**Kick-off: six-axis machine tending arm for hire**

A rental firm lends robots by the month to machine shops. It wants a six-axis arm that picks cast discs out of an unsorted bin, loads a machining centre and then goes on to the next customer. Operators change, programs are written in a hurry, and the arm gets knocked. We plan 500 a year.

What it must do:
- Carry 165 kg at the flange, hand included, as some hires fit the customer's own heavy hand. The flange is ISO 9409-1-125-6-M10.
- Reach at least 2,300 mm from the first axis to the wrist centre, in any direction round the base, with no blind sector.
- Turn at 90°/s or more on the three main axes and 110°/s or more on the wrist.
- Repeat within ±0.5 mm.
- Come with a hand that finds and grips the discs: aluminium, 316 mm across, 4.2 kg, with a 90 mm bore through a 12 mm web. The disc must stay held if power or air fails.

Where it goes:
- Arm, hand and floor mounting together weigh 1,600 kg at most, the limit of the firm's lifting gear.
- It bolts to concrete within 1,000 x 1,000 mm.
- It works in coolant mist and metal dust.
- The firm's cabinets supply 200 V servo power, 90 V for brakes, 5 V for encoders, 24 V and air at 5 bar. Their leads end in size 24B heavy-duty plugs.
- ISO 10218-1 applies: brakes that hold with the power off, and mechanical limits on the three main axes.

A hire technician must be able to zero the axes again on site with simple gauges, and change worn cables there.

The build cost aim is 30,000 dollars, without the cabinet. Processes and suppliers are open.

# The design

**What the load does to each axis**

The payload sets the arm. 165 kg weighs 1.62 kN. With the arm stretched out and the load hanging below the wrist, it stands some 2.34 m ahead of the second axis (J2) and loads it with 3.8 kN m. The links bring the total to about 8.1 kN m, by estimate. ±0.5 mm at 2.65 m is only 0.65 arc-minutes at J1, so ordinary planetary gearheads, with several arc-minutes of play, are out. I use cycloidal reducers on all six axes. Their own main bearings carry the joints.

**Link lengths**

The lower arm is 1,075 mm long. The forearm puts the wrist centre 1,280 ahead of J3 and 225 above it. J2 stands 312 ahead of J1. With the lower arm 75° forward the reach is 312 + 1,038 + 1,300 = 2,650 mm. This is more than asked, so that the arm works at 2,300 with a bent elbow. Near a straight elbow, small hand moves need fast joints.

A rod linkage could drive J3 from the shoulder and take its 29 kg motor off the elbow. That motor costs J2 only 29 x 9.81 x 1.04 = 0.3 kN m, and a linkage jams as it folds flat, so it cannot give the 227° that J3 has here. Motor and reducer therefore sit on the elbow. The lower arm is held from one side, which leaves the other free for the motors.

**Holding up 8.1 kN m**

J2's reducer is rated at 5.4 kN m, so part of the weight must be balanced. A counterweight 600 mm behind J2 that gives 4.8 kN m would weigh 820 kg and break the 1,600 kg limit. A gas spring is light but loses pressure over years of hire. I choose steel springs.

Three nested springs, 252, 196 and 150 mm outside, lie in a cast cylinder on two trunnions. Together they give about 62 N/mm. They are 445 mm long with the arm upright and 210 at full reach, where they pull with about 18 kN on a lever of 265 mm: 4.8 kN m. The middle spring is wound left-handed so that coils cannot catch in each other.

**Drives**

Two motor sizes serve six axes, which helps the cost aim and the firm's spares. At 85% efficiency:

| Axis | Ratio | Motor gives, N m | Reducer bears, N m | Speed | Motor rpm |
|---|---|---|---|---|---|
| J1 | 168 | 4,280 | 3,900 | 105°/s | 2,940 |
| J2 | 219 | 5,580 | 5,400 | 105°/s | 3,830 |
| J3 | 171 | 4,360 | 4,000 | 105°/s | 2,990 |
| J4 | 138 | 940 | 980 | 130°/s | 2,990 |
| J5 | 136 | 925 | 980 | 130°/s | 2,950 |
| J6 | 84 | 570 | 490 | 210°/s | 2,940 |

The motors run to 4,000 rpm, and each has a brake. J5's 925 N m carries the full load 570 mm from the wrist centre, or 355 beyond the flange, less a little for the wrist's own weight.

**All round the base, without a blind sector**

A fixed stop on J1 would take its own width out of the circle. Instead, a steel pawl on the turret meets a rib on the base and swings 35° aside before a lug holds it. That allows ±180°. J2 and J3 run onto polyurethane buffers 1° past their limits.

The cables rise through a pipe on J1's axis, as a loop outside the base would snag. For this the J1 motor stands 168 mm off the axis and drives a hollow reducer through a 22 to 90 gear pair. The cables twist 180° each way over 560 mm, so they lie loose and greased there.

**Keeping the wrist light**

Three wrist motors at the wrist would add about 0.39 kN m to J3, a tenth of its rating. They sit at the elbow and drive three shafts, one inside another, through the forearm. The inner one, 25 mm across and 741 long, whirls at about 6,000 rpm and runs at 2,940, so it needs no middle bearing.

In the wrist, bevel gears turn the drive to J5 and J6. They have straight teeth, which can be milled without a bevel generator. Lapped spiral gears would be quieter and dearer. A ball bearing steadies the fork's second side so that the mitre gears keep their mesh.

**Castings**

At 500 a year, patterns and core boxes pay back. Steel dies would not, and welded frames need more hours and stress relief. So the links are sand castings, which serves the cost aim. The base is cast iron. Lower arm, turret, balancer shell and the two wrist castings are ductile iron, for pull and shock. The root of the balancer's lug on the lower arm sees an estimated 70 MPa. Plain cast iron would cost less, but would have little to spare there in fatigue if J2 runs from limit to limit every cycle. Elbow housing and forearm are aluminium A356-T6, as iron would be 2.7 times heavier where J2 and J3 are near their limits. Castings need draft, cores that come out, and 3 to 6 mm of stock on machined faces. The screws through the forearm's flanges bear on hardened washers.

**A hand that cannot drop the disc**

An air chuck spreads three grooved jaws in the 90 mm bore. Each jaw's lower collar reaches 3 mm under the web, so the disc hangs on steel as well as on friction. At rest the valve feeds the gripping side, and if the air fails a spring keeps 400 N. Three 16 mm posts carry the chuck into the bin, 477 mm from flange to jaw tips. The 3D sensor and a lamp ride on a bracket above the chuck.

**Cables that a technician can change**

Two size 24B sockets and the air inlet sit on a panel behind the base. Outside, the harness runs under screwed clamps, most of them with rubber inserts. J4's ±360° needs a free loop: one turn round the forearm at a radius of 150, with ends 196 apart, takes 963 mm taut. The conduit is 1,400 long, which leaves 437 for the bends at its ends.

**Dirt, grease and zeroing**

Lip seals and O-rings close the gear rooms, and plugs let old grease out. Each axis has a reamed 6 mm hole in both its links. A gauge enters the two at zero.

**Order of assembly**

Base, J1 reducer and turret come first, then J2 and the lower arm. The balancer is closed in a press and pinned in. Elbow, forearm and shafts follow. The wrist is built and shimmed on a bench, slid onto the splines and bolted. The harness goes in with the base on an open stand, before the arm is set on its 30 mm floor plate.

**Check against the brief**

- **165 kg:** to be tested on the first arm, with the load's centre on the flange's axis and up to 150 mm beyond the flange, as J2 then has only an estimated 1 to 2% in hand. Missed at the farthest offset that the wrist can hold, where J2 stands an estimated 4% and J3 1 to 2% over their reducers' ratings. The load chart that goes out with each arm ends at 150 mm for 165 kg, or nearer if that test finds J2 overloaded. The rental firm must be asked whether that suits its customers' hands; if not, J2 and J3 need stronger drives.
- **Reach:** met, 2,650 mm.
- **Full circle:** met, ±180°.
- **Speeds:** met by the ratios, 105°/s on the main axes and 130°/s or more on the wrist. With the full load to be tested: lifting it that fast can take 5.3 kN m x 1.83 rad/s / 0.85 = 11.4 kW from J2's 5.5 kW motor, at best for short moves. Before release its torque curve must show that, or J2 needs a bigger motor.
- **±0.5 mm:** to be tested.
- **Finding discs:** to be tested, once the sensor's field of view is worked out.
- **Disc held without power or air:** met by the jaws' collars and spring, 400 N against the disc's 41 N; to be tested with worn jaws.
- **Mass:** met by estimate, 1,410 kg. Weigh the first one.
- **Floor:** met for size, 850 x 740 mm. The pull on the four anchors at an emergency stop is still to be worked out.
- **Mist and dust:** to be tested. First the forearm's box, open by 3 mm along both sides with a bare circuit board inside, needs a seal.
- **Knocks:** not shown; work out what a crash puts on the wrist's reducers.
- **Supplies:** met, with 200, 90, 24 and 5 V, 5 bar and 24B sockets.
- **ISO 10218-1:** brakes and limits are there. That the brakes hold is open: J2's needs up to 5,400 / 219 = 25 N m, which the motor's maker must confirm. Conformity and stopping at speed are to be tested.
- **Zeroing and cables on site:** the holes for zeroing are there, but the gauges aren't in the model yet. Outer cables come off with their clamps; changing those in the base through the panel's opening is to be tested.
- **Cost:** not costed. Sand castings, two motor sizes and straight bevels serve it.

A weak spot that I accept: the straight bevels will be loud. Two stay open. J4's conduit bends sharply near −360° and is a wear part: it needs a longer loop or a narrower J4 limit. With this hand the controller must limit J6 to ±180°, or its cables bend too tightly; the model still has ±360°. Nor is the balancer's lug on the lower arm left to chance, as the arm could drop if it broke: before release, it must be tested in fatigue with J2 running from limit to limit every cycle.

design.py (build123d, millimetres) builds the pieces and their assembly, and ends with product, the parts list, where each made piece names the folder of its shop programs. Its other words: bodies: what moves as one, the first standing still; joins: how the copies of a body hold; joints: a tree, each at 0 in the pose drawn; stops: copies that meet at the end of a range; loops: pins that close a linkage; couples: gears, screws, belts and cables; followers: pushed along until they touch; springs: their two ends; order: each copy with the way it comes from, and how far; show: about six seconds of the product at work; stands: false if it is held, hung or bolted down; mounted: what a wall, door or bench holds; pushed: stays until it is moved on; yearly: how many are made in a year; spec: the ratings, loads, sizes and flows of such a product; drives: what moves each axis; tools: tool points with their payload; harnesses: wires and cables with their ends, holds and runs, cut to length; tolerances: datums, sizes and fits that matter, by piece. Part 1 of 5:

FILE: design.py
"""Six-axis machine tending arm of the 165 kg class, with its bin-picking hand and floor plate.

Each link is drawn in a frame of its own: X forward, Y to the robot's left, Z up. Round pieces lie along their own Z.
"""
import math
from bisect import bisect
from collections import defaultdict, namedtuple
from functools import cache
from itertools import accumulate

from build123d import *


# ---------------------------------------------------------------- kinds of feature
# In all of these, z is measured along the plane's normal, and way (1 or -1) is the direction in which the tool goes in.
Holes = namedtuple("Holes", "plane spots z way d depth tap thread sink sink_depth reamed nut slot", defaults=(0, 0, 0, 0, False, 0, 0))  # slot: how much longer it is along X
Seat = namedtuple("Seat", "plane top floor d open lead spigot fit", defaults=(0, 0, 0, False))  # a bore or a faced ring; open: the diameter that is clear already
Flat = namedtuple("Flat", "plane top floor span corner")  # a milled face; span: x0, x1, y0, y1
Rim = namedtuple("Rim", "plane z way d behind span", defaults=(False, (0, 360)))  # a faced flange's outer edge, chamfered; behind: on the side away from the tool
Turned = namedtuple("Turned", "start outside inside grooves edge recesses", defaults=((), (), 0.5, ()))  # steps (diameter, end); grooves, and recesses in the bore (diameter, start, width)
Bent = namedtuple("Bent", "line t width")  # the sheet's middle line in X and Z; its width lies about Y
Teeth = namedtuple("Teeth", "module count start end")
Bevel = namedtuple("Bevel", "module count mate")  # the cone's apex is the origin
Gear = namedtuple("Gear", "blank teeth bevel key spline hexagon holes ground race", defaults=((), None, None, None, None, (), (), None))  # race: the ground diameter that needles run on
Motor = namedtuple("Motor", "name square flange length pilot circle screw shaft shaft_end key cap cap_length socket kg torque")
Shaft = namedtuple("Shaft", "tube count socket")  # count: splines; socket: how far the mating shaft enters
Reducer = namedtuple("Reducer", "name torque ratio length carrier bore pilot case flange case_holes carrier_holes input kg cranks lip collar", defaults=(None, None, None))

PITCH = {3: 0.5, 4: 0.7, 5: 0.8, 6: 1, 8: 1.25, 10: 1.5, 12: 1.75, 16: 2, 20: 2.5, 24: 3}
TAP_DRILL = {3: 2.5, 4: 3.3, 5: 4.2, 6: 5, 8: 6.8, 10: 8.5, 12: 10.2, 16: 14, 20: 17.5, 24: 21}
CLEARANCE = {3: 3.4, 4: 4.5, 5: 5.5, 6: 6.6, 8: 9, 10: 11, 12: 13.5, 16: 17.5, 20: 22}
HEAD = {3: (5.5, 2.5), 4: (7, 3), 5: (8.5, 4), 6: (10, 5), 8: (13, 6), 10: (16, 8), 12: (18, 10), 16: (24, 14), 20: (30, 17)}  # ISO 4762: head, key
PRESS_NUTS, NUT_SHANK = {4: (6, 9, 3.5), 5: (7, 10, 4), 6: (9, 12, 5)}, 2.8  # hole, collar, its height
CENTRE = [(0, 0)]


def facing(way, x=0, y=0, z=0):
    normal = [int(way[0] + "1") * (way[1] == letter) for letter in "XYZ"]
    return Plane((x, y, z), (0, 1, 0) if way[1] == "X" else (1, 0, 0), normal)


def beside(plane, spot):
    return Plane(plane.from_local_coords((*spot, 0)), plane.x_dir, plane.z_dir)


def polar(radius, angle):
    return radius * math.cos(math.radians(angle)), radius * math.sin(math.radians(angle))


def circle(d, count, first=0):
    return [polar(d / 2, first + 360 * k / count) for k in range(count)]


def groups(d, first, offsets):
    """Three like groups of screws, which stand between a reducer's cranks."""
    return [polar(d / 2, first + 120 * k + offset) for k in range(3) for offset in offsets]


def grid(xs, ys):
    return [(x, y) for x in xs for y in ys]


def tapped(plane, spots, z, way, m, thread, through=False):
    return Holes(plane, spots, z, way, TAP_DRILL[m], thread + (0 if through else 3 * PITCH[m]), m, thread)


def clear(plane, spots, z, way, m, depth, sunk=0):
    return Holes(plane, spots, z, way, CLEARANCE[m], depth, sink=HEAD[m][0] + (1 if m < 10 else 2) if sunk else 0, sink_depth=sunk)


def nutted(plane, spots, z, way, m, t):
    """Holes in sheet for press nuts, whose collars bear at z."""
    return Holes(plane, spots, z, way, PRESS_NUTS[m][0], t, nut=m)


def reamed(plane, spots, z, way, d, depth):
    return Holes(plane, spots, z, way, d, depth, reamed=True)


def slotted(plane, spots, z, way, dowel, depth):
    """For a dowel that only clocks the piece, and is free toward the pilot or dowel that centres it."""
    return Holes(plane, spots, z, way, dowel + PLAY / 2, depth, slot=1)


def radial(plane, z, angle):
    """A plane on the axis that looks outward at this angle."""
    return Plane(plane.from_local_coords((0, 0, z)), plane.z_dir, plane.from_local_coords(polar(1, angle)) - plane.origin)


def zero_hole(plane, z, angle, radius):
    """With an axis at zero, a gauge's two pins enter such a hole in each of its links."""
    return reamed(radial(plane, z, angle), CENTRE, radius, -1, 6, 9)


def under(d):
    """An easy fit for a pin or cover in a bore of this size. What centres a drive has PLAY only."""
    return d - round(0.014 * math.sqrt(d), 2)


# ---------------------------------------------------------------- axes and pose
PLATE_T = 30
J2_X, J2_Z = 312, 670
ARM_L = 1075
FORE_Z, FORE_L = 225, 1280
FLANGE_Z = 215
LEAN, TILT, TWIST = -25, -3, -45
J2_LIMITS, J3_LIMITS = (-60, 75), (-57, 170)  # from upright, and from square to the lower arm
OVERRUN = 1  # degrees from a limit to its buffer

BASE = Pos(0, 0, PLATE_T) * Rot(0, 0, -90)
SHOULDER = BASE * Pos(J2_X, 0, J2_Z) * Rot(0, LEAN, 0)
ELBOW = SHOULDER * Pos(0, 0, ARM_L) * Rot(0, TILT - LEAN, 0)
WRIST = ELBOW * Pos(FORE_L, 0, FORE_Z)
HAND = WRIST * Rot(0, -TILT, 0)
TOOL = HAND * Pos(0, 0, -FLANGE_Z) * Rot(0, 0, TWIST)

UP, DOWN, LEFT, RIGHT, AHEAD, BACK = (facing(way) for way in ("+Z", "-Z", "+Y", "-Y", "+X", "-X"))
STOCK = 3  # on the castings' machined faces
EDGE_BREAK = 1  # on the cut edges of castings and plate that a hand meets
DRAFT, LEAST_DRAFT = 2, 1.2
PLAY = 0.04  # of bushes, and of pilots in their H7 bores
TIGHT, SNUG = 0.01, 0.004  # a bearing ring's interference: where it turns under its load or has no shoulder, and in other housings (K6)
BUSH_TIGHT = 0.08  # that of bushes, caps, press nuts and lip seals
CUP_OVERSIZE = 0.04  # a drawn needle cup is made this much over size, and takes its size from the bore that grips it
SHIM = 0.5  # picked from 0.25 to 0.75 in steps of 0.05: one behind each bevel gear sets its cone distance, and another its bearings' end play
CORD, GLAND = 2.5, (3.2, 2)  # O-rings: cord, and the groove's width and depth

# ---------------------------------------------------------------- motors, reducers and bearings
MAIN_MOTOR = Motor("AC servo motor 200 V 5.5 kW, 30 N m and 36 A at stall, 4000 rpm at most, with 90 V brake and absolute encoder", 174, 18, 230, 114.3, 200, 12, 32, 62, (10, 8, 45), 84, 45, (64, 40), 29, 30)
WRIST_MOTOR = Motor("AC servo motor 200 V 1.6 kW, 8 N m and 10 A at stall, 4000 rpm at most, with 90 V brake and absolute encoder", 130, 12, 180, 110, 145, 8, 24, 40, (8, 7, 28), 78, 42, (52, 20), 11, 8)
MOTOR_SHOULDER = 6  # from the flange to the shaft's shoulder
MOTOR_PILOT = 4
SOCKET_H = 12

J1_CASE_SPOTS = [polar(244, a) for a in (40, 55, 70, 85, 100, 150, 165, 180, 195, 235.5, 247, 293, 308, 323)]
J1_CARRIER_SPOTS = groups(340, 60, (-15, -5, 5, 15))
J1_DRAIN_R, J1_DRAIN_SPOTS = 175, [(0, 119)]  # the old grease leaves through carrier and deck, on the base's right
J2_CASE_SPOTS = circle(380, 16, 11.25)
J2_CARRIER_SPOTS = groups(256, -55, (-16, 0, 16)) + groups(184, -55, (-10, 10))
J3_CASE_SPOTS = circle(286, 12, 15)
J3_CARRIER_SPOTS = groups(184, -25, (-28, -14, 0, 14, 28))
J4_CASE_SPOTS = circle(172, 12, 15)
J4_CARRIER_SPOTS = circle(148, 12)
J5_CASE_SPOTS = circle(181, 10, 18)
J5_CARRIER_SPOTS = groups(122, 0, (-30, -15, 0, 15, 30))
J6_CASE_SPOTS = [polar(83, a + b) for a in (0, 180) for b in (-54, -18, 18, 54)]
J6_CARRIER_SPOTS = circle(100, 12, 15)
CENTRE_GEAR_SPOTS = circle(130, 6)
J5_COVER_SPOTS = circle(181, 5)

# z runs from the back to the output face. case and flange: (diameter, from, to); pilot: (diameter, depth); cranks: (radius, first angle);
# collar: the input's own bearings (diameter, from, to)
REDUCERS = {
    "J1": Reducer("hollow two-stage cycloidal reducer, 3900 N m, 41 to 1", 3900, 41, 147, 400, 116, (180, 6), (450, 0, 135), (520, 12, 44),
                  [tapped(UP, [(x, -y) for x, y in J1_CASE_SPOTS], 12, 1, 16, 32, True)], [clear(UP, J1_CARRIER_SPOTS, 0, 1, 16, 147, 18), Holes(UP, [(0, J1_DRAIN_R)], 147, -1, 8.5, 49)],
                  Turned(-45, [(100, -32), (108 - PLAY, -13), (150, -1), (108, 20), (100, 33)], [(84, 33)]), 105, (125, 0)),
    "J2": Reducer("two-stage cycloidal reducer, 5400 N m, 219 to 1", 5400, 219, 145, 300, 58, (120, 6), (340, 0, 135), (414, 33, 61),
                  [clear(UP, J2_CASE_SPOTS, 61, -1, 12, 28, 13)], [tapped(UP, J2_CARRIER_SPOTS, 145, -1, 16, 28)],
                  Turned(-29, [(54, 50)], [(32, 30), (9, 40), (14, 50)]), 66, (85, 5)),
    "J3": Reducer("two-stage cycloidal reducer, 4000 N m, 171 to 1", 4000, 171, 103, 220, 58, (100, 6), (250, 0, 96), (316, 12, 38),
                  [clear(UP, J3_CASE_SPOTS, 38, -1, 12, 26, 13)], [tapped(UP, J3_CARRIER_SPOTS, 103, -1, 12, 22)],
                  Turned(-24, [(54, 55)], [(32, 35), (9, 45), (14, 55)]), 32, (64, 35)),
    "J4": Reducer("hollow two-stage cycloidal reducer, 980 N m, 37 to 1", 980, 37, 93, 126, 60.2, (90, 6), (150, 0, 72), (188, 8, 72),
                  [tapped(UP, J4_CASE_SPOTS, 8, 1, 8, 16)], [tapped(UP, J4_CARRIER_SPOTS, 93, -1, 10, 18, True)],
                  Turned(-80, [(59, -56), (54, -46), (60, 70)], [(44, 70)]), 14, lip=(180, 18), collar=(78, 20, 60)),
    "J5": Reducer("two-stage cycloidal reducer, 980 N m, 69 to 1", 980, 69, 60, 140, 28.2, (104, -4), (164, 0, 56), (200, 14, 30),
                  [clear(UP, J5_CASE_SPOTS, 14, 1, 8, 16, 8.5), tapped(UP, J5_COVER_SPOTS, 14, 1, 5, 10)], [clear(UP, J5_CARRIER_SPOTS, 0, 1, 8, 60, 9)],
                  Turned(10, [(28, 44), (25, 54 - SHIM), (18, 68)]), 8.5, collar=(42, 20, 40)),
    "J6": Reducer("two-stage cycloidal reducer, 490 N m, 36 to 1", 490, 36, 58, 126, 28.2, (50, 5), (150, 0, 54), (184, 5, 21),
                  [clear(UP, J6_CASE_SPOTS, 21, -1, 8, 16, 8.5)], [tapped(UP, J6_CARRIER_SPOTS, 58, -1, 8, 18)],
                  Turned(-19, [(18, -3), (28, 40)]), 6.5, collar=(42, 8, 28)),
}
BEARINGS = {"6802": (15, 24, 5), "6902": (15, 28, 7), "F6902": (15, 28, 7), "6807": (35, 47, 7), "6812": (60, 78, 10), "6912": (60, 85, 13), "6820": (100, 125, 13)}
BEARING_FLANGES = {"F6902": (30.5, 1.5)}
NEEDLES = {"HK1812": (18, 24, 12), "HK4020": (40, 47, 20)}
# The end washers bridge open bores, and are thick and hard enough for their screws' full preload
WASHERS = {"End washer 52": (52, 17, 14), "End washer 40": (40, 8.4, 8), "End washer 30": (30, 8.4, 6), "End washer 24": (24, 6.4, 4), "End washer 18": (18, 6.4, 2.5),
           "Earth lock washer": (11, 6.4, 0.7)}
BUSHES = {"Trunnion bush": (45, 50, 20), "Eye bush": (45, 50, 40), "Rod bush": (40, 44, 40)}
SHIMS = {15: 19, 18: 25, 35: 39}  # bore: outside
SCREW_WASHERS = {8: (16, 8.4, 1.6), 10: (20, 10.5, 2)}  # ISO 7089, 300 HV, under the heads that bear on the aluminium forearm
CIRCLIPS = {15: (14.3, 1, 19), 35: (33, 1.5, 41), 60: (57, 2, 66)}  # spiral rings without lugs, for DIN 471 grooves: groove, thickness, outside
BORE_CLIPS = {24: (25.2, 1.2, 21), 47: (49.5, 1.75, 43), 78: (81, 2.5, 72)}  # the same for DIN 472 grooves: groove, thickness, inside
BUFFERS = {"Stop buffer": (75, 40, 12), "Elbow buffer": (50, 25, 10)}  # diameter, height, stud
BUFFER_STUD = 14


def clip_groove(clip, z):
    return clip[0], z, clip[1] + 0.1


# ---------------------------------------------------------------- floor plate and base
PLATE_X, PLATE_Y, PLATE_CORNER = (-530, 320), 370, 15
ANCHOR_SPOTS = grid((-490, 282), (-332, 332))
FOOT, FOOT_H = 274, 40  # half the width
FOOT_SPOTS = [(sx * x, sy * y) for x, y in ((242, 186), (186, 242)) for sx in (1, -1) for sy in (1, -1)]
BLOCK, BLOCK_CORNER, BLOCK_H = 265, 124, 186
COLLAR_D, COLLAR_H = 520, 235
DECK_Z = (103, 135)
TERMINAL_X, TERMINAL_Y, TERMINAL_H = -515, 156, 198
BASE_WALL = 16
# J1's stop: a pawl on the turret meets this rib and swings aside until a lug holds it, just past half a turn either way
STOP_RIB_X, STOP_RIB_TOP, STOP_RIB_W, PAWL_SWING = (-335, -250), 232, 30, 35
ZERO_BOSS_ANGLE, ZERO_BOSS_R = 95, 274
TERMINAL_POST, TERMINAL_RIBS_X = (-440, 128, 232), (-365, -420)  # the post stays under the collar, which lies on the mill's table
PANEL = facing("-X", x=TERMINAL_X, z=98)
PANEL_SIZE, PANEL_T, PANEL_WINDOW = (270, 170), 3, (226, 124)
PANEL_SPOTS = grid((-124, 0, 124), (-74, 74))
J1_REDUCER = facing("-Z", z=DECK_Z[1] + REDUCERS["J1"].length)
PIPE_SPOTS = circle(97, 4, 45)
PIPE = Turned(98, [(under(80), 140), (112, 146), (80, 345)], [(72, 345)], [(80 - 2 * GLAND[1], 131, GLAND[0])], edge=1)
PIPE_HOLES = [clear(UP, PIPE_SPOTS, 146, -1, 6, 6)]
BASE_CLAMP_X = -210  # in service an angled key reaches it through the panel's window
LOOM_CLAMP_SPOTS = [(-45, 0), (45, 0)]
# Bosses under the deck, faced and left bare, with one conductor each: the supply's earth, the strap to the panel, and the cables' screens
EARTH_SPOTS, EARTH_BOSS_D, EARTH_Z = {"earth": (-200, -76), "bond": (-200, 106), "screens": (-200, 76)}, 22, 97
PLATE_HOLES = [tapped(UP, FOOT_SPOTS, 0, -1, 20, PLATE_T, True), clear(UP, ANCHOR_SPOTS, 0, -1, 20, PLATE_T)]
BASE_FLATS = [Flat(UP, -STOCK, 0, (-575, 310, -290, 290), 25)]
BASE_SEATS = [Seat(UP, 143, 140, 200, 60), Seat(UP, 140, 135, 420, spigot=180 - PLAY, fit=True), Seat(UP, 140, 101, 80, 70, 1, fit=True),
              *(Seat(beside(UP, spot), EARTH_Z - STOCK, EARTH_Z, EARTH_BOSS_D + 8) for spot in EARTH_SPOTS.values())]
BASE_HOLES = [clear(UP, FOOT_SPOTS, FOOT_H, -1, 20, FOOT_H + STOCK, 2), tapped(UP, J1_CARRIER_SPOTS, 135, -1, 16, 32, True),
              tapped(UP, PIPE_SPOTS, 140, -1, 6, 14), tapped(PANEL, PANEL_SPOTS, 0, -1, 6, 12),
              tapped(UP, [(BASE_CLAMP_X, y) for y, _ in LOOM_CLAMP_SPOTS], DECK_Z[0], 1, 6, 12), tapped(UP, list(EARTH_SPOTS.values()), EARTH_Z, 1, 6, 14),
              Holes(UP, [(0, -J1_DRAIN_R)], DECK_Z[1], -1, 8, 20), tapped(RIGHT, J1_DRAIN_SPOTS, BLOCK - 2, -1, 10, 14)._replace(depth=94)]

# ---------------------------------------------------------------- turret
SKIRT_D, SKIRT_Z, TABLE_D, TABLE_Z = 566, 270, 590, (336, 366)
J2_AXIS = facing("+Y", x=J2_X, z=J2_Z)
DRUM_D, DRUM_Y, DRUM_WALL = 432, (-90, 108), 18
TURRET_PARTING, DRUM_JOINT = 352, -14  # the mould parts at this height, and the two cores under the drum meet at this y
J2_MOTOR_Y, J2_REDUCER_Y = 40, 75
J1_MOTOR = facing("+Z", y=-168)
J1_MOTOR_Z = 368
BALANCER_Y, TRUNNION_X, TRUNNION_Z = 20, -602, 615
TRUNNION = facing("+Y", TRUNNION_X, BALANCER_Y, TRUNNION_Z)
CHEEK_Y = (164, 190)  # inner and outer face, from the balancer's middle
CHEEK = [(-30, 345), (-70, 490, 120), (-650, 714, 62), (-660, 575, 150), (-530, 368, 150), (-530, 298, 12), (-190, 312), (-190, 345)]
FAR_CHEEK = [(-112, 345), (-114, 507, 60), *CHEEK[2:]]  # stands back from the J1 motor
PEDESTAL = [(110, 345), (110, 640), (501, 590), (441, 424, 40), (326, 345)]
LUG_WAY = [(60, 366), (262, 366, 12), (266, 470), (150, 680), (60, 680)]  # the balancer's lug swings through here
LEDGE = [(100, -250), (400, -130, 60), (400, 130, 60), (100, 250)]
LIFT_BOSS = (250, -50, 948)
MAIN_MOTOR_SPOTS = circle(MAIN_MOTOR.circle, 4, 45)
TRUNNION_SPOTS = circle(66, 4, 45)
J2_GREASE_SPOTS, J1_GREASE_SPOTS, HUB_GREASE_SPOTS = circle(286, 2, 90), [(-150, 60), (150, -125)], [(0, 0)]
PAWL_AXIS = facing("+X", x=292, z=304)
PAWL_W, PAWL_L, PAWL_T, PAWL_PIN, PAWL_PIN_L, PAWL_PIN_SUNK = 40, 96, 30, 24, 50, 19.5
PAWL_HOLES = [Holes(UP, CENTRE, PAWL_T, -1, PAWL_PIN + 0.5, PAWL_T)]
# J2's buffers stand square to the lower arm's pads, which meet them head on; these planes are their seats
ARM_AT_STOPS = [Pos(J2_X, 0, J2_Z) * Rot(0, limit + side * OVERRUN, 0) for limit, side in zip(J2_LIMITS, (-1, 1))]
BELLY_PAD = (182, 102, 215)  # on the lower arm
J2_STOPS = [facing("-X", 290, 104, 407), Plane(ARM_AT_STOPS[1] * facing("-X", *BELLY_PAD).offset(-BUFFERS["Stop buffer"][1]).location * Rot(0, LEAST_DRAFT, 0))]
NOSE_HEEL, NOSE_TOE = (tuple(J2_STOPS[1].from_local_coords((DRUM_JOINT - BELLY_PAD[1], along)))[::2] for along in (132, -47))
J2_NOSE, J2_NOSE_Y = [(*NOSE_HEEL, 8), (*NOSE_TOE, 8), (633, 478, 14), (418, 413, 8)], 142  # carries the front buffer
TURRET_CLAMP = (45, 150)
# The loom rises beside J1's axis, between the J1 motor and the balancer's rod, and is first clamped at the head of this plate
RISER_X, RISER_Y, RISER_TOP, RISER_T = (-156, 84), -70, 690, 4
RISER_SPOTS, RISER_CLAMPS = grid((-140, -80, 72), [-44]), [(0, 670), (-100, 620), (-100, 490)]
TURRET_FLATS = [Flat(J1_MOTOR, J1_MOTOR_Z + STOCK, J1_MOTOR_Z, (-93, 93, -145, 93), 25)]
CENTRE_BEARING_SEAT = Seat(UP, 314, 327.2, 125.02, 90, 0.5, fit=True)  # H7, with end float: the turret slides over this outer ring, which stands still to its load
TURRET_SEATS = [Seat(UP, 267, 270, 580, 430), Seat(UP, 270, 284, 450, 430, 1, fit=True), Seat(UP, 311, 314, 180, 90), CENTRE_BEARING_SEAT,
                Seat(UP, CENTRE_BEARING_SEAT.floor, 329, 116, 90), Seat(UP, 344, 341, 124, 90), Seat(UP, 341, 331, 100, 90, 0.5, fit=True),
                Seat(J1_MOTOR, 368, 362, MAIN_MOTOR.pilot, 70, 1, fit=True),
                Seat(J2_AXIS, 111, 108, 446, 320), Seat(J2_AXIS, 37, 40, 256, 100), Seat(J2_AXIS, 40, 41.2, MAIN_MOTOR.pilot, 110, 1),
                *(Seat(TRUNNION, side * a, side * b, d, 0, lead, fit=lead > 0) for side in (1, -1) for a, b, d, lead in ((195, 192, 110, 0), (192, 162, 45, 1)))]
J2_PILOTS = [Seat(J2_AXIS, 108, 73, 340, 320, 1, fit=True), Seat(J2_AXIS, 70, 36, MAIN_MOTOR.pilot, 100, fit=True)]  # cut in one set-up: they centre the input gear
TURRET_RIMS = [Rim(J2_AXIS, DRUM_Y[1], -1, DRUM_D - 3), *(Rim(TRUNNION, side * 192, -side, 100) for side in (1, -1))]
FORK_LIFT_SPOTS, PEDESTAL_SPOT = [(-155, 446), (-155, 394)], (366, 448)
TURRET_HOLES = [clear(UP, J1_CASE_SPOTS, J1_MOTOR_Z + STOCK, -1, 16, 104, 55), tapped(J2_AXIS, J2_GREASE_SPOTS, 46, 1, 10, 24, True),
                *(tapped(RIGHT, FORK_LIFT_SPOTS, side * CHEEK_Y[1] - BALANCER_Y, -side, 16, 26, True) for side in (1, -1)),
                tapped(J2_AXIS, J2_CASE_SPOTS, 108 + STOCK, -1, 12, 27)._replace(depth=78), tapped(J1_MOTOR, MAIN_MOTOR_SPOTS, 368, -1, 12, 20),
                tapped(J2_AXIS, MAIN_MOTOR_SPOTS, 40, 1, 12, 20),
                *(tapped(TRUNNION, TRUNNION_SPOTS, side * 192, -side, 8, 16) for side in (1, -1)),
                tapped(UP, [(TURRET_CLAMP[0] + x, TURRET_CLAMP[1]) for x in (-60, 60)], 366, -1, 6, 14),
                tapped(UP, RISER_SPOTS, 366, -1, 6, 14),
                *(tapped(seat, CENTRE, 0, -1, BUFFERS["Stop buffer"][2], BUFFER_STUD + 4) for seat in J2_STOPS),
                tapped(PAWL_AXIS, CENTRE, 0, -1, 20, 51), reamed(PAWL_AXIS, CENTRE, 0, -1, PAWL_PIN, PAWL_PIN_SUNK), tapped(RIGHT, [PEDESTAL_SPOT], 6 - DRUM_Y[1], 1, 10, 15),
                tapped(UP, J1_GREASE_SPOTS, 366, -1, 10, 28, True),
                tapped(UP, [LIFT_BOSS[:2]], LIFT_BOSS[2], -1, 24, 38)]  # for the eyebolt

# ---------------------------------------------------------------- lower arm
J3_ON_ARM = facing("+Y", z=ARM_L)
ALONG_ARM = Plane((0, 0, 0), (0, 0, 1), (0, 1, 0))
ARM_PARTING, ARM_WALL = 200, 14
ARM_ROWS = [(z, back, front, inner, outer, 5, ARM_PARTING) for z, back, front, inner, outer in (
    (20, -186, 186, 150, 248), (130, -180, 190, 100, 268), (240, -160, 170, 40, 268), (340, -154, 156, 30, 266), (540, -150, 138, 58, 264),
    (700, -142, 134, 98, 264), (840, -138, 136, 102, 264), (940, -140, 144, 150, 260), (1050, -144, 146, 176, 246))]
SHOULDER_HUB = [(0, 256), (322, 256, 6), (340, 266, 6), (403, 266, 24), (406, ARM_PARTING), (403.5, 140, 5), (0, 140)]
ELBOW_HUB = [(0, 256), (316, 256, 26), (320, ARM_PARTING), (317, 166, 5), (0, 166)]
SHOULDER_CUP, ELBOW_CUP = (352, 220), (262, 228)  # diameter and floor
CRANK = (-265, -16)  # the balancer's pin, in X and Z
CRANK_AXIS = facing("+Y", x=CRANK[0], z=CRANK[1])
LUG_Y, LUG_CORE, LUG_SEAT_Y = 41, 32, 190
LUG_WEB, LUG_WEB_Y = [(-265, -54), (-190, -34), (-160, -34), (-160, 110), (-265, 22)], (146, 218)
LUG_PAD = [(212, 388, 8), (252, 374, 5), (252, 452, 5), (212, 456, 5)]  # in the turret's X and Z as it meets the rear buffer
STOP_PAD_Y = (66, 212)
DOG_W, DOG_R, DOG_Y = 50, 196, 104  # the rib on the arm's inner face that meets J3's buffers
ARM_RIB = [(172, 56, 5), (190, 60, 5), (104, 378, 5), (88, 374, 5)]
ARM_BOSSES, HUB_RIM_SPOTS = [(-146, 430), (-138, 685)], [(184, -6)]  # tapped for equipment
PAD_Y, PAD_X = 269, (-54, 66)
ARM_CLAMP_Z, ARM_COVER_Z, ARM_COVER_PITCH = (292, 872), 525, 190
ARM_PAD_SPOTS = grid(PAD_X, (*ARM_CLAMP_Z, ARM_COVER_Z - ARM_COVER_PITCH / 2, ARM_COVER_Z + ARM_COVER_PITCH / 2))
ARM_SEATS = [Seat(LEFT, 215, 220, 312, spigot=120 - PLAY, fit=True), Seat(J3_ON_ARM, 223, 228, 226, spigot=100 - PLAY, fit=True),
             Seat(CRANK_AXIS, LUG_Y - STOCK, LUG_Y, 90, LUG_CORE - 2), Seat(CRANK_AXIS, LUG_Y, 104, 45, LUG_CORE - 2, 1, fit=True), Seat(CRANK_AXIS, 224, LUG_SEAT_Y, 54, LUG_CORE - 2)]
ARM_HOLES = [clear(LEFT, J2_CARRIER_SPOTS, 256, -1, 16, 39, 12), clear(J3_ON_ARM, J3_CARRIER_SPOTS, 256, -1, 12, 31, 10),
             tapped(RIGHT, ARM_PAD_SPOTS, -PAD_Y, 1, 6, 10), tapped(RIGHT, HUB_RIM_SPOTS + ARM_BOSSES, -266, 1, 10, 15),
             *(tapped(axis, HUB_GREASE_SPOTS, 256, -1, 10, depth, True) for axis, depth in ((LEFT, 41), (J3_ON_ARM, 33)))]

# ---------------------------------------------------------------- balancer: z runs from the trunnions toward the rod's eye
SHELL_D, SHELL_BORE, SHELL_Z = 300, 272, (-112, 372)
SHELL_SPOTS = circle(282, 12, 15)
SHELL_BOSS = 162
SHELL_SEATS = [Seat(UP, 377.5, 372, 330, 240), Seat(UP, 372, 312, 262, 240, 1),
               *(Seat(LEFT, side * a, side * b, d, 0, lead, fit=lead > 0) for side in (1, -1) for a, b, d, lead in ((165, 162, 104, 0), (162, 142, 50, 0.5)))]
SHELL_HOLES = [tapped(UP, SHELL_SPOTS, 372, -1, 10, 22)]
# Outside, wire, active coils, free length, hand. The ends are closed and ground, the wire is shot-peened
SPRINGS = {"Outer spring": (252, 21, 5.25, 498, "right"), "Inner spring": (196, 17, 7.25, 502, "left"), "Core spring": (150, 13, 9.25, 505, "right")}
# In piston and cap a ridge centres the outer and the inner spring, and a boss the core spring. Both stand higher than the wire is thick
PILOT_H, PILOT_PLAY, CAP_FACE = 24, 2, 367
SPRING_BORES = {name: outside - 2 * wire for name, (outside, wire, *_) in SPRINGS.items()}
RIDGE_D = SPRING_BORES["Outer spring"] - PILOT_PLAY


def spring_pocket(floor, way):
    return Seat(UP, floor - way * PILOT_H, floor, SPRINGS["Inner spring"][0] + PILOT_PLAY, lead=1, spigot=SPRING_BORES["Core spring"] - PILOT_PLAY)


BALANCER_CAP = Turned(CAP_FACE - PILOT_H, [(RIDGE_D, CAP_FACE), (under(262), 372), (306, 396)], [(60, 396)], edge=1)
GUIDE_SPOTS, ROD_BUSH_Z = circle(82, 4, 45), (260, 368)
GUIDE_TUBE = Turned(260, [(60 - PLAY, 396), (104, 408)], [(44, 300), (42, 368), (44, 408)])  # holds the rod's two bushes
GUIDE_TUBE_HOLES = [clear(UP, GUIDE_SPOTS, 408, -1, 8, 12)]
BALANCER_CAP_HOLES = [clear(UP, SHELL_SPOTS, 396, -1, 10, 24, 7), tapped(UP, GUIDE_SPOTS, 396, -1, 8, 16), Holes(UP, [(78, 0)], 396, -1, 6, 396 - CAP_FACE)]  # and the vent
PIVOT = (BASE * Pos(TRUNNION_X, BALANCER_Y, TRUNNION_Z)).position
EYE = (SHOULDER * Pos(CRANK[0], BALANCER_Y, CRANK[1])).position
BALANCER = Plane(PIVOT, Plane(BASE).y_dir.cross(EYE - PIVOT), EYE - PIVOT).location
ROD_EYE = BALANCER * Pos(0, 0, (EYE - PIVOT).length)
EYE_D, EYE_W, EYE_SHANK = 80, 40, 85
ROD_D, ROD_Z = 40, (-700, -EYE_SHANK)  # from the eye
ROD_GROUND = ROD_D - 0.06  # under its chrome, which brings it to f7 for the bushes
ROD_HOLES = [tapped(UP, [(0, 0)], ROD_Z[0], 1, 20, 40), tapped(UP, [(0, 0)], ROD_Z[1], -1, 20, 40)]
EYE_SEAT = Seat(LEFT, EYE_W / 2, -EYE_W / 2 - 0.5, 50, 0, 0.5, fit=True)
EYE_HOLES = [tapped(UP, [(0, 0)], -EYE_SHANK, 1, 20, 38)]
PISTON = Turned(-742, [(254, -728), (RIDGE_D, PILOT_H - 728), (60, -690)], [(32, -719), (22, -700), (ROD_D + 0.1, -690)], edge=1)
SPRING_FOOT = (EYE - PIVOT).length + PISTON.outside[0][1]
CRANK_PIN = Turned(-8, [(58, -1), (45 - PLAY / 2, 104)], edge=1)  # g6 in the lug's H7
CRANK_PIN_HOLES = [tapped(UP, [(0, 0)], 104, -1, 16, 28)]
TRUNNION_PIN = Turned(143, [(under(45), 192), (88, 204)], edge=1)
TRUNNION_PIN_HOLES = [clear(UP, TRUNNION_SPOTS, 204, -1, 8, 12, 5)]

# ---------------------------------------------------------------- elbow housing and forearm
FORE = facing("+X", z=FORE_Z)
J3_MOTOR_Y, J3_REDUCER_Y, ELBOW_FACE_Y = 95, 125, 137
GEAR_CASE_X, GEAR_CASE_Y = (182, 310), 104
WRIST_MOTOR_AT = {"J4": (104, 180), "J5": (74, 68), "J6": (74, -68)}  # distance and angle from the forearm's axis
WRIST_MOTOR_AXES = {axis: beside(FORE, polar(*at)) for axis, at in WRIST_MOTOR_AT.items()}
WRIST_MOTOR_SPOTS = circle(WRIST_MOTOR.circle, 4, 45)
GEAR_CASE = [(GEAR_CASE_Y, 138, 20), (-50, 138, 20), (-174, 70, 20), (-174, -70, 20), (-50, -138, 20), (GEAR_CASE_Y, -138, 20)]
GEAR_ROOM = [(86, 119, 14), (-46, 119, 14), (-156, 59, 14), (-156, -59, 14), (-46, -122, 14), (86, -122, 14)]
ELBOW_WEB = [(-20, 150), (150, 204, 30), (286, 204, 20), (286, 60, 60), (120, -100), (0, -100)]
ELBOW_GUSSET = [(120, 192), (178, 210, 50), (186, 262), (196, 262), (196, 180), (120, 180)]  # leads the web's top edge up into the gear case
CRADLE = [(-110, -109, 8), (-105, -140, 8), (20, -152, 200), (262, -86, 30), (286, -45, 30), (286, 122), (186, 122), (186, 84), (104, 84, 15), (104, -101, 15), (20, -121, 150)]
CRADLE_DRAFT = [(6, -5), (5, 5), (0, 5), (-3, 5), (0, 10), (0, -5), (0, -5), (0, 0), (0, 0), (0, -5), (0, -5)]  # how far each corner has leant in at the open side
CRADLE_ROOM = [(118, -106, 16), (253, -70, 20), (272, -40, 20), (272, 74, 16), (118, 70, 16)]
CRADLE_Y, ELBOW_PARTING = -130, 100
FOREARM_SPOTS = circle(228, 12, 15)
BEARING_PLATE_SPOTS = circle(186, 4, 45)
OUTLET = facing("+X", 286, -20, 20)
OUTLET_SIZE, OUTLET_T, OUTLET_WINDOW = (150, 100), 3, (104, 70)
OUTLET_SPOTS, ELBOW_EQUIPMENT_SPOTS = grid((-65, 65), (-38, 38)), grid((-75, 0), [64])
ELBOW_CLAMP, ELBOW_GREASE_SPOTS = (222, 279), [(240, FORE_Z)]
ELBOW_VENT_SPOTS, J3_GREASE_SPOTS = [(240, -20)], [(-104, 0)]  # where the old grease leaves
CRADLE_BRANCH = (148, -104, 84)
GUARD_SPOTS = grid((208, 262), [66])
# J3's buffers stand on two lugs of the web
DOG_AT_STOPS = [Rot(0, limit + side * OVERRUN, 0) for limit, side in zip(J3_LIMITS, (-1, 1))]
BUFFER_SEAT_X, BUFFER_SEAT_Y = DOG_W / 2 + BUFFERS["Elbow buffer"][1], 126
LUG_FACE_X = BUFFER_SEAT_X - (BUFFER_SEAT_Y - ELBOW_PARTING) * math.tan(math.radians(LEAST_DRAFT))
J3_STOPS = [Plane(turn * facing(way, side * BUFFER_SEAT_X, BUFFER_SEAT_Y, -DOG_R).location * Rot(0, LEAST_DRAFT, 0)) for turn, way, side in zip(DOG_AT_STOPS, ("-X", "+X"), (1, -1))]
STOP_LUG, STOP_LUG_Y = [(LUG_FACE_X, -161), (LUG_FACE_X, -226, 3), (90, -210, 20), (150, -160, 8), (130, -122, 8)], 152
ELBOW_FLATS = [Flat(FORE, 179, 182, (-225, 93, 150, -139), 25), Flat(LEFT, J3_MOTOR_Y - STOCK, J3_MOTOR_Y, (-145, 94, -94, 94), 25)]
ELBOW_SEATS = [Seat(LEFT, 140, 137, 330, 230), Seat(LEFT, 137, 124, 250, 230, 1, fit=True), Seat(LEFT, 119, 90, MAIN_MOTOR.pilot, 100, fit=True),
               Seat(FORE, 313, 310, 280, 160), Seat(FORE, 310, 279, 172, 160, 1, fit=True), Seat(beside(RIGHT, ELBOW_GREASE_SPOTS[0]), 178, 174, 44),
               *(Seat(axis, 182, 187, WRIST_MOTOR.pilot, 80, 0.5, fit=True) for axis in WRIST_MOTOR_AXES.values())]
ELBOW_RIMS = [Rim(LEFT, ELBOW_FACE_Y, -1, 318.4), Rim(FORE, GEAR_CASE_X[1], -1, 260)]
ELBOW_HOLES = [tapped(LEFT, J3_CASE_SPOTS, 137, -1, 12, 26)._replace(depth=43), tapped(LEFT, MAIN_MOTOR_SPOTS, 95, 1, 12, 24, True),
               tapped(FORE, FOREARM_SPOTS, 310, -1, 10, 21), tapped(FORE, BEARING_PLATE_SPOTS, 310, -1, 5, 12),
               *(tapped(axis, WRIST_MOTOR_SPOTS, 182, 1, 8, 16) for axis in WRIST_MOTOR_AXES.values()),
               tapped(OUTLET, ELBOW_EQUIPMENT_SPOTS, 0, -1, 10, 14), tapped(OUTLET, OUTLET_SPOTS, 0, -1, 5, 18, True), tapped(UP, GUARD_SPOTS, FORE_Z + 138, -1, 6, 12),
               tapped(UP, [(CRADLE_BRANCH[0] + x, CRADLE_BRANCH[1]) for x in (-24, 24)], CRADLE_BRANCH[2], -1, 5, 8),
               tapped(RIGHT, [(ELBOW_CLAMP[0], ELBOW_CLAMP[1] + z) for z in (-60, 60)], -GEAR_CASE_Y, 1, 6, 11), tapped(RIGHT, ELBOW_GREASE_SPOTS, 174, -1, 10, 18, True),
               tapped(UP, ELBOW_VENT_SPOTS, FORE_Z + 138, -1, 10, 19, True), tapped(LEFT, J3_GREASE_SPOTS, J3_MOTOR_Y, 1, 10, 24, True),
               *(tapped(seat, CENTRE, 0, -1, BUFFERS["Elbow buffer"][2], BUFFER_STUD + 4) for seat in J3_STOPS)]
FOREARM_X = (310, 980)
FOREARM_OUTSIDE = [(230, 320), (230, 336), (172, 336, 14), (138, 961, 8), (180, 961), (180, 970)]
FOREARM_FLANGES = [(258, 304.5, 339.5), (200, 958, 985)]  # as cast
FOREARM_BACKS = [Seat(FORE, 343, 335, 260, spigot=206), Seat(FORE, 954, 962, 202, spigot=155)]  # under the screws' heads
FOREARM_RIMS = [Rim(FORE, z, way, d, z != face) for (d, *_), face, back, way in zip(FOREARM_FLANGES, FOREARM_X, FOREARM_BACKS, (1, -1)) for z in (face, back.floor)]
# A wall with a lip seal closes the J4 reducer's grease room. From there to the front flange the tube is thick enough to feed it as it freezes
FOREARM_INSIDE = [(146, 250), (146, 340), (116, 918, 6), (68, 924), (68, 939), (102, 940, 3), (102, 1040)]
J4_SEAL, J4_SEAL_X = (60, 80, 8), 930
J4_GREASE = [radial(FORE, 948, angle) for angle in (150, 240)]  # inlet and outlet
BOX_X, BOX_Y, BOX_Z = (388, 670), 90, (318, 426)
BOX_PAD_X = (430, 630)
FOREARM_SEATS = [Seat(FORE, 304, 310, 270, 130), Seat(FORE, 310, 321, 200, 130, 1, fit=True), Seat(FORE, 985, 980, 220, 100), Seat(FORE, 980, 971, 150, 100, 1, fit=True),
                 Seat(FORE, 940, J4_SEAL_X, J4_SEAL[1], 64, 0.5, fit=True)]
FOREARM_HOLES = [clear(FORE, FOREARM_SPOTS, 310, 1, 10, 30), clear(FORE, J4_CASE_SPOTS, 980, -1, 8, 23),
                 tapped(UP, grid(BOX_PAD_X, (-45, 45)), BOX_Z[0], -1, 6, 14), *(tapped(side, CENTRE, 70, -1, 10, 20, True) for side in J4_GREASE)]
# The three gears behind the forearm are a cartridge in the bearing plate, and touch the housing nowhere. The J4 gear runs on two ball bearings,
# with end float between two rings. Each inner gear runs in the next outer one: on needles under its mesh, which leave it free along the axis,
# and on a ball bearing at its far end, which rings hold both ways. The gear case is a bath of semi-fluid grease
J4_BEARINGS_X, J5_BEARINGS_X, J6_BEARINGS_X, END_FLOAT = (286, 336), (256.5, 336), (225.5, 369), 0.2
PLATE_CLIPS_X = J4_BEARINGS_X[0] - END_FLOAT - BORE_CLIPS[78][1], J4_BEARINGS_X[1] + BEARINGS["6812"][2]
BEARING_PLATE = Turned(279, [(96, 300), (172 - PLAY, 310), (under(200), 320), (96, 353)], [(78 - SNUG, 353)], [(172 - 2 * GLAND[1], 303, GLAND[0])],
                       recesses=[clip_groove(BORE_CLIPS[78], x) for x in PLATE_CLIPS_X])
GEAR_SPACER = Turned(J4_BEARINGS_X[0] + BEARINGS["6812"][2], [(65.5, J4_BEARINGS_X[1])], [(60.2, J4_BEARINGS_X[1])], edge=0.3)
J5_CLIP_X, J6_CLIP_X = J5_BEARINGS_X[1] + BEARINGS["6807"][2], J6_BEARINGS_X[1] + BEARINGS["6802"][2]
BEARING_PLATE_HOLES = [clear(UP, BEARING_PLATE_SPOTS, 320, -1, 5, 10, 6)]

# ---------------------------------------------------------------- wrist
WRIST_FLANGE_D, WRIST_FLANGE_X, NECK_D = 184, (198, 215), 76  # back from the wrist's centre
NECK_FLARE = [(112, 40), (NECK_D - 1, 68, 40)]  # rounds the neck into the head, inside the barrel's sweep
HEAD_D, HEAD_Y = 142, (-38, 43)
HOLDER_PAD_Z, HOLDER_SPOTS = 92.5, grid([-207], (-18, 18))
HOLDER_PAD = Flat(UP, HOLDER_PAD_Z + STOCK, HOLDER_PAD_Z, (-290, -165, -40, 40), 25)
DISC_D, DISC_Y = 204, (-68, -42)
BARREL_D, BARREL_Z = 184, (-141, -80)
TOWER_X, TOWER_Y, TOWER_TOP = 48, (45, 116), 56
TOWER_EQUIPMENT_SPOT = (-24, -36)
LAY_Y = 80
LAY = facing("+Z", y=LAY_Y)
# The mitre chamber's outlet, and inlet and outlet of the J6 reducer and its spur pair, each with its wall
HOUSING_GREASE = [(facing("-X", -TOWER_X, LAY_Y, -10), 20), (facing("-X", -TOWER_X, 86, -129), 22), (radial(UP, -131, 250).offset(BARREL_D / 2), 31)]
J5_REDUCER_Y, J6_REDUCER_Z = -98, -142
SLEEVE_SPOTS = circle(74, 4, 45)
CROSS_SPOTS = [polar(37, a) for a in (0, 110, 250)]
TOWER_CAP = Turned(TOWER_TOP - 12, [(58 + BUSH_TIGHT, TOWER_TOP)], edge=1)
TOWER_CAP_HOLES = [tapped(UP, [(0, 0)], TOWER_CAP.start, 1, 10, 12, True)]  # for a grease plug, and for the puller
GEAR_COVER_SPOTS, GEAR_COVER_DOWELS, GEAR_COVER_T = [(-34, 100), (34, 100)], [(-83, 0), (83, 0)], 6
GEAR_COVER_SEATS = [Seat(UP, -147, -140.5, 150, 147, 0.5)]
GEAR_COVER_HOLES = [clear(DOWN, J6_CASE_SPOTS, 147, -1, 8, 6), clear(UP, GEAR_COVER_SPOTS, -147, 1, 5, 6),
                    reamed(UP, GEAR_COVER_DOWELS[:1], -147, 1, 6, 7), slotted(UP, GEAR_COVER_DOWELS[1:], -147, 1, 6, 7)]
WRIST_BACK = Seat(BACK, 192, 200, 200, spigot=129)  # under the screws' heads
WRIST_RIMS = [Rim(BACK, z, -1, WRIST_FLANGE_D, z == WRIST_BACK.floor, (-68, 248)) for z in (WRIST_FLANGE_X[1], WRIST_BACK.floor)]  # from one side of the holder's pad to the other
# The J5 reducer's own pair of bearings carries the joint. This one steadies the fork's second side, with radial load only, so that the mitres keep their mesh
TOWER_BEARING = BEARINGS["6912"]

TOWER_SEAT_Y = TOWER_Y[0] + TOWER_BEARING[2]
LAY_BEARINGS_Z, CROSS_BEARINGS_Y = (29, 120), (29, 51)  # their outer faces, from the mitres' apex
WRIST_SEATS = [Seat(BACK, 220, 215, 204, 44), Seat(BACK, 215, 209, 90, 44, 0.5, fit=True), Seat(BACK, 209, 140, 56, 44, 0.5, fit=True)]
HEAD_BORES = [Seat(LEFT, -41, -38, 150, 90), Seat(LEFT, -38, -30, 104, 90, 0.5, fit=True), Seat(LEFT, 29, 33, 86, 44), Seat(LEFT, 33, 44, TOWER_BEARING[0], 44, 1, fit=True)]
WRIST_HOLES = [clear(BACK, J4_CARRIER_SPOTS, 215, -1, 10, 19), tapped(BACK, SLEEVE_SPOTS, 209, -1, 5, 10),
               tapped(LEFT, J5_CARRIER_SPOTS, -38, 1, 8, 17), tapped(LEFT, CROSS_SPOTS, 33, 1, 5, 10, True),
               tapped(UP, HOLDER_SPOTS, HOLDER_PAD_Z, -1, 6, 12), *(tapped(side, [(0, 0)], 72, -1, 10, 21, True) for side in (AHEAD, UP))]
HOUSING_FLATS = [Flat(UP, -146, -141, (-145, 100, -100, 122), 25)]
J5_BORES = [Seat(LEFT, -73, -68, 205, 150), Seat(LEFT, -68, -40, 164, 150, 1, fit=True), Seat(LEFT, TOWER_Y[0], TOWER_SEAT_Y, TOWER_BEARING[1] - SNUG, 48, 0.5, fit=True),
            Seat(LEFT, TOWER_SEAT_Y, TOWER_SEAT_Y + 1.5, 78, 48), Seat(LEFT, TOWER_SEAT_Y + 1.5, 70, 58, 48)]
LAY_BORE = Seat(LAY, -LAY_BEARINGS_Z[1], 3 - LAY_BEARINGS_Z[0], 28 - SNUG, fit=True)  # both seats in one pass; the bearings' flanges lie in counterbores
HOUSING_SEATS = [Seat(LAY, TOWER_TOP, -25, 58, 48, 0.5), Seat(LAY, -25, -LAY_BEARINGS_Z[0], 58),
                 *(Seat(LAY, -z, way * BEARING_FLANGES["F6902"][1] - z, 32) for z, way in zip(LAY_BEARINGS_Z, (-1, 1)))]
HOUSING_HOLES = [tapped(LEFT, J5_CASE_SPOTS, -68, 1, 8, 16), tapped(DOWN, J6_CASE_SPOTS, 141, -1, 8, 15), tapped(UP, GEAR_COVER_SPOTS, -141, 1, 5, 10), reamed(UP, GEAR_COVER_DOWELS, -141, 1, 6, 9),
                 tapped(RIGHT, [TOWER_EQUIPMENT_SPOT], -TOWER_Y[1], 1, 8, 8),
                 *(tapped(side, CENTRE, 0, -1, 10, wall, True) for side, wall in HOUSING_GREASE)]
PINION_BEARINGS_Z = (56, 93)  # from the bevels' apex; their outer rings lie between a ring in the sleeve's mouth and its shoulder
PINION_CLIP_Z = PINION_BEARINGS_Z[0] - END_FLOAT / 2 - BORE_CLIPS[47][1]
PINION_SLEEVE = Turned(52, [(56 - PLAY, 209), (90 - PLAY, 220)], [(47 - TIGHT, 100), (44, 220)], recesses=[clip_groove(BORE_CLIPS[47], PINION_CLIP_Z)])
PINION_SLEEVE_HOLES = [clear(UP, SLEEVE_SPOTS, 220, -1, 5, 11, 6)]
PINION_SPACER = Turned(63, [(38.5, 93)], [(35.1, 93)], edge=0.3)
TOWER_SEALS_Y = (37, 46)  # O-rings in the wrist body's bore, and under the tower bearing's inner ring
CROSS_SLEEVE = Turned(29, [(85, 33), (TOWER_BEARING[0] - PLAY / 2, 57)], [(28 - SNUG, 36), (25, 44), (28 - SNUG, 51), (53, 57)],
                      [(TOWER_BEARING[0] - 2 * GLAND[1], y, GLAND[0]) for y in TOWER_SEALS_Y])  # it is also the tower bearing's journal
# With their shims, these lead the end screws' pull from one inner ring to the other, past the balls
LAY_SPACER, CROSS_SPACER = (Turned(near + BEARINGS["6902"][2], [(19, end)], [(15.25, end)], edge=0.3)
                            for near, far in (LAY_BEARINGS_Z, CROSS_BEARINGS_Y) for end in [far - BEARINGS["6902"][2] - SHIM])
CROSS_SLEEVE_HOLES = [clear(UP, CROSS_SPOTS, 29, 1, 5, 4)]
J5_COVER = Turned(-106, [(172, -90), (196, -84)], [(0, -101), (164.2, -84)], edge=1)
J5_COVER_HOLES = [clear(UP, J5_COVER_SPOTS, -90, 1, 5, 6)]
# ISO 9409-1-125-6-M10
TOOL_SPOTS, TOOL_DOWEL, TOOL_BORE = circle(125, 6, 30), [polar(62.5, 180)], 80
TOOL_FLANGE = Turned(0, [(160, 15), (50 - PLAY, 19)], [(TOOL_BORE, 8), (0, 19)], edge=1)
TOOL_FLANGE_HOLES = [clear(UP, J6_CARRIER_SPOTS, 0, 1, 8, 15, 8.5), tapped(UP, TOOL_SPOTS, 0, 1, 10, 15, True), reamed(UP, TOOL_DOWEL, 0, 1, 10, 17)]

# ---------------------------------------------------------------- mastering: two holes across each axis
ZERO_HOLES = {
    "Base": [zero_hole(UP, 211, ZERO_BOSS_ANGLE, ZERO_BOSS_R)],
    "Turret": [zero_hole(UP, 300, ZERO_BOSS_ANGLE, SKIRT_D / 2 + 2), zero_hole(J2_AXIS, 90, 22.5, DRUM_D / 2)],
    "Lower arm": [zero_hole(LEFT, 160, 22.5, 203), zero_hole(J3_ON_ARM, 185, 210, 160)],
    "Elbow housing": [zero_hole(LEFT, 120, 210, 160)],
    "Forearm": [zero_hole(FORE, 971, 180, 100)],
    "Wrist body": [zero_hole(AHEAD, -207.5, 180, WRIST_FLANGE_D / 2), zero_hole(LEFT, -25, 306, HEAD_D / 2)],
    "Bending housing": [zero_hole(LEFT, -59, 36, DISC_D / 2), zero_hole(UP, -132, 270, BARREL_D / 2)],
    "Tool flange": [zero_hole(UP, 7.5, 270, 80)],
}

# ---------------------------------------------------------------- gears and shafts
BACKLASH = 0.05  # of the module, off each gear's teeth
SPLINE_PLAY = 0.04
BEVEL_BACKLASH = 0.16  # of a pair
MITRE = Bevel(3, 16, 16)
HEXAGON = 12
HEXAGON_HUB, HEXAGON_SHAFT, HEXAGON_BAND = HEXAGON + PLAY, HEXAGON - PLAY / 2, 0.012  # across the flats, and how far each flat of a shaft may stray
KEYWAY = 3.3  # DIN 6885, depth in the hub
GEARS = {
    "Centre gear": Gear(Turned(286, [(276, 310)], [(151, 295), (108, 310)], edge=1), [Teeth(3, 90, 286, 310)], holes=[clear(UP, CENTRE_GEAR_SPOTS, 310, -1, 8, 15, 9)], ground=[108]),
    "J1 pinion": Gear(Turned(6, [(50, 56), (72, 83)], [(32, 63), (41, 83)]), [Teeth(3, 22, 56, 83)], key=10, ground=[32]),
    "J4 pinion": Gear(Turned(6, [(38, 73), (48, 95)], [(24, 95)]), [Teeth(2, 22, 73, 95)], key=8, ground=[24]),
    "J5 pinion": Gear(Turned(6, [(40, 42), (78, 60)], [(24, 56), (32, 60)]), [Teeth(2, 37, 42, 60)], key=8, ground=[24]),
    "J6 pinion": Gear(Turned(6, [(40, 21), (78, 41)], [(24, 41)]), [Teeth(2, 37, 21, 41)], key=8, ground=[24]),
    "J4 gear": Gear(Turned(256, [(168, 276), (66, J4_BEARINGS_X[0]), (60, 352), (54, 362), (59, 386)], [(47, 277), (43, J5_BEARINGS_X[1]), (47, 349), (48, 386)],
                           [clip_groove(CIRCLIPS[60], PLATE_CLIPS_X[1])], recesses=[clip_groove(BORE_CLIPS[47], J5_CLIP_X)]),
                    [Teeth(2, 82, 256, 276), Teeth(1, 57, 362, 386)], ground=[60, 47]),
    "J5 gear": Gear(Turned(225, [(78, 241), (40, 280), (38, J5_BEARINGS_X[1]), (35, 348), (29, 358), (34, 378)], [(24, 238), (21, J6_BEARINGS_X[1]), (24, 378)],
                           [clip_groove(CIRCLIPS[35], J5_CLIP_X)], recesses=[clip_groove(BORE_CLIPS[24], J6_CLIP_X)]),
                    [Teeth(2, 37, 225, 241), Teeth(1, 32, 358, 378)], ground=[40, 35, 24], race=40),
    "J6 gear": Gear(Turned(204, [(78, 220), (18, J6_BEARINGS_X[1]), (15, 379), (9.2, 389), (14, 407)], grooves=[clip_groove(CIRCLIPS[15], J6_CLIP_X)]),
                    [Teeth(2, 37, 204, 220), Teeth(1, 12, 389, 407)], ground=[18, 15], race=18),
    "J5 bevel pinion": Gear(Turned(37, [(0, 51), (38.5, PINION_BEARINGS_Z[0] - SHIM), (35, 105), (29, 115), (34, 135)], [(24, 48), (21, 130), (24, 135)], [clip_groove(CIRCLIPS[35], 100 + SHIM)]),
                            [Teeth(1, 32, 115, 135)], Bevel(3, 16, 32), ground=[35, 24]),
    "J5 bevel wheel": Gear(Turned(16, [(0, 36), (26, 44)], [(73, 29), (14, 44)]), bevel=Bevel(3, 32, 16), spline=Teeth(1, 16, 29, 44)),
    "J6 mitre pinion": Gear(Turned(18.5, [(0, 28), (18, 38 - SHIM), (15, 139), (9.2, 149), (14, 167)], grooves=[clip_groove(CIRCLIPS[15], 135 + SHIM)]), [Teeth(1, 12, 149, 167)], MITRE, ground=[15]),
    "Cross shaft": Gear(Turned(18.5, [(0, 28 - SHIM), (19, 29 - SHIM), (15, 50.5), (14.4, 60.5)]), bevel=MITRE, hexagon=(50.5, 60.5), holes=[tapped(UP, CENTRE, 60.5, -1, 6, 13)], ground=[15]),
    "Cross mitre": Gear(Turned(18.5, [(0, 28), (19, 29 - SHIM)], [(HEXAGON, 29 - SHIM)], edge=0), bevel=MITRE, hexagon=(18.5, 29 - SHIM)),
    "Layshaft": Gear(Turned(18.5, [(0, 28 - SHIM), (19, 29 - SHIM), (15, 119.5), (14.4, 131)]), bevel=MITRE, hexagon=(119.5, 131), holes=[tapped(UP, CENTRE, 131, -1, 6, 13)], ground=[15]),
    "Lay pinion": Gear(Turned(120, [(19, 122), (52, 132)], [(HEXAGON, 132)]), [Teeth(2, 24, 122, 132)], hexagon=(120, 132)),
    "J6 input gear": Gear(Turned(122, [(116, 133), (26, 139)], [(14, 139)]), [Teeth(2, 56, 122, 133)], spline=Teeth(1, 16, 122, 139)),
}
SPLINE_RELIEF = 4  # the groove behind each spline, where the tool runs out
SHAFTS = {"J4 shaft": Shaft(Turned(362.5, [(65, 915.5)], [(55, 915.5)]), 57, 24),
          "J5 shaft": Shaft(Turned(358.5, [(40, 1164.5)], [(30, 1164.5)]), 32, 20),
          "J6 shaft": Shaft(Turned(389.5, [(25, 1130.5)], [(10, 407.5), (9, 1112.5), (10, 1130.5)]), 12, 18)}  # whirls at 6000 rpm, and runs at 2940
INPUT_SPLINES = {"J4": Teeth(1, 57, -80, -56), "J5": Teeth(1, 16, 54, 68), "J6": Teeth(1, 16, -19, -3)}
INPUT_HOLES = {"J1": [tapped(UP, CENTRE_GEAR_SPOTS, -13, 1, 8, 12, True)], "J5": [tapped(UP, CENTRE, 68, -1, 6, 13)], "J6": [tapped(UP, CENTRE, -19, 1, 6, 13)]}
REDUCER_O_RINGS = {"J1": 375, "J2": 135, "J3": 115, "J4": 110, "J5": 106, "J6": 58}  # inside all screws whose holes are open to the air
CASE_GROOVES = dict.fromkeys(REDUCERS, [1.6]) | {"J5": [1.6, 50]}  # where O-rings lie in the cases' pilots


# ---------------------------------------------------------------- covers, clamps and the hand's services
SADDLE_LEAN = 70


def hat(inside, height, half, t, width):
    """A saddle whose top and two leaning sides touch the bundle."""
    crown, top = (inside + t) / 2 * math.tan(math.radians(SADDLE_LEAN / 2)), height + t / 2
    foot = crown + height / math.tan(math.radians(SADDLE_LEAN))
    return Bent([(-half, t / 2), (-foot, t / 2), (-crown, top), (crown, top), (foot, t / 2), (half, t / 2)], t, width)


SLEEVE_D, LOOM_D, BRANCH_D, HOSES_D = 56, 46, 23, 13.5
# In the clamps a split rubber insert grips the bundle itself: the saddle's inside, bore, length
INSERTS = {"Clamp insert": (SLEEVE_D, 25, 50), "Loom insert": (LOOM_D, 35, 36), "Descent insert": (LOOM_D, 25, 36),
           "Branch insert": (BRANCH_D, 19, 24), "Hose insert": (BRANCH_D, 12, 24)}
SLEEVE_GAP, CONDUIT_GAP = 30, 16  # from an insert's middle to where the cover begins
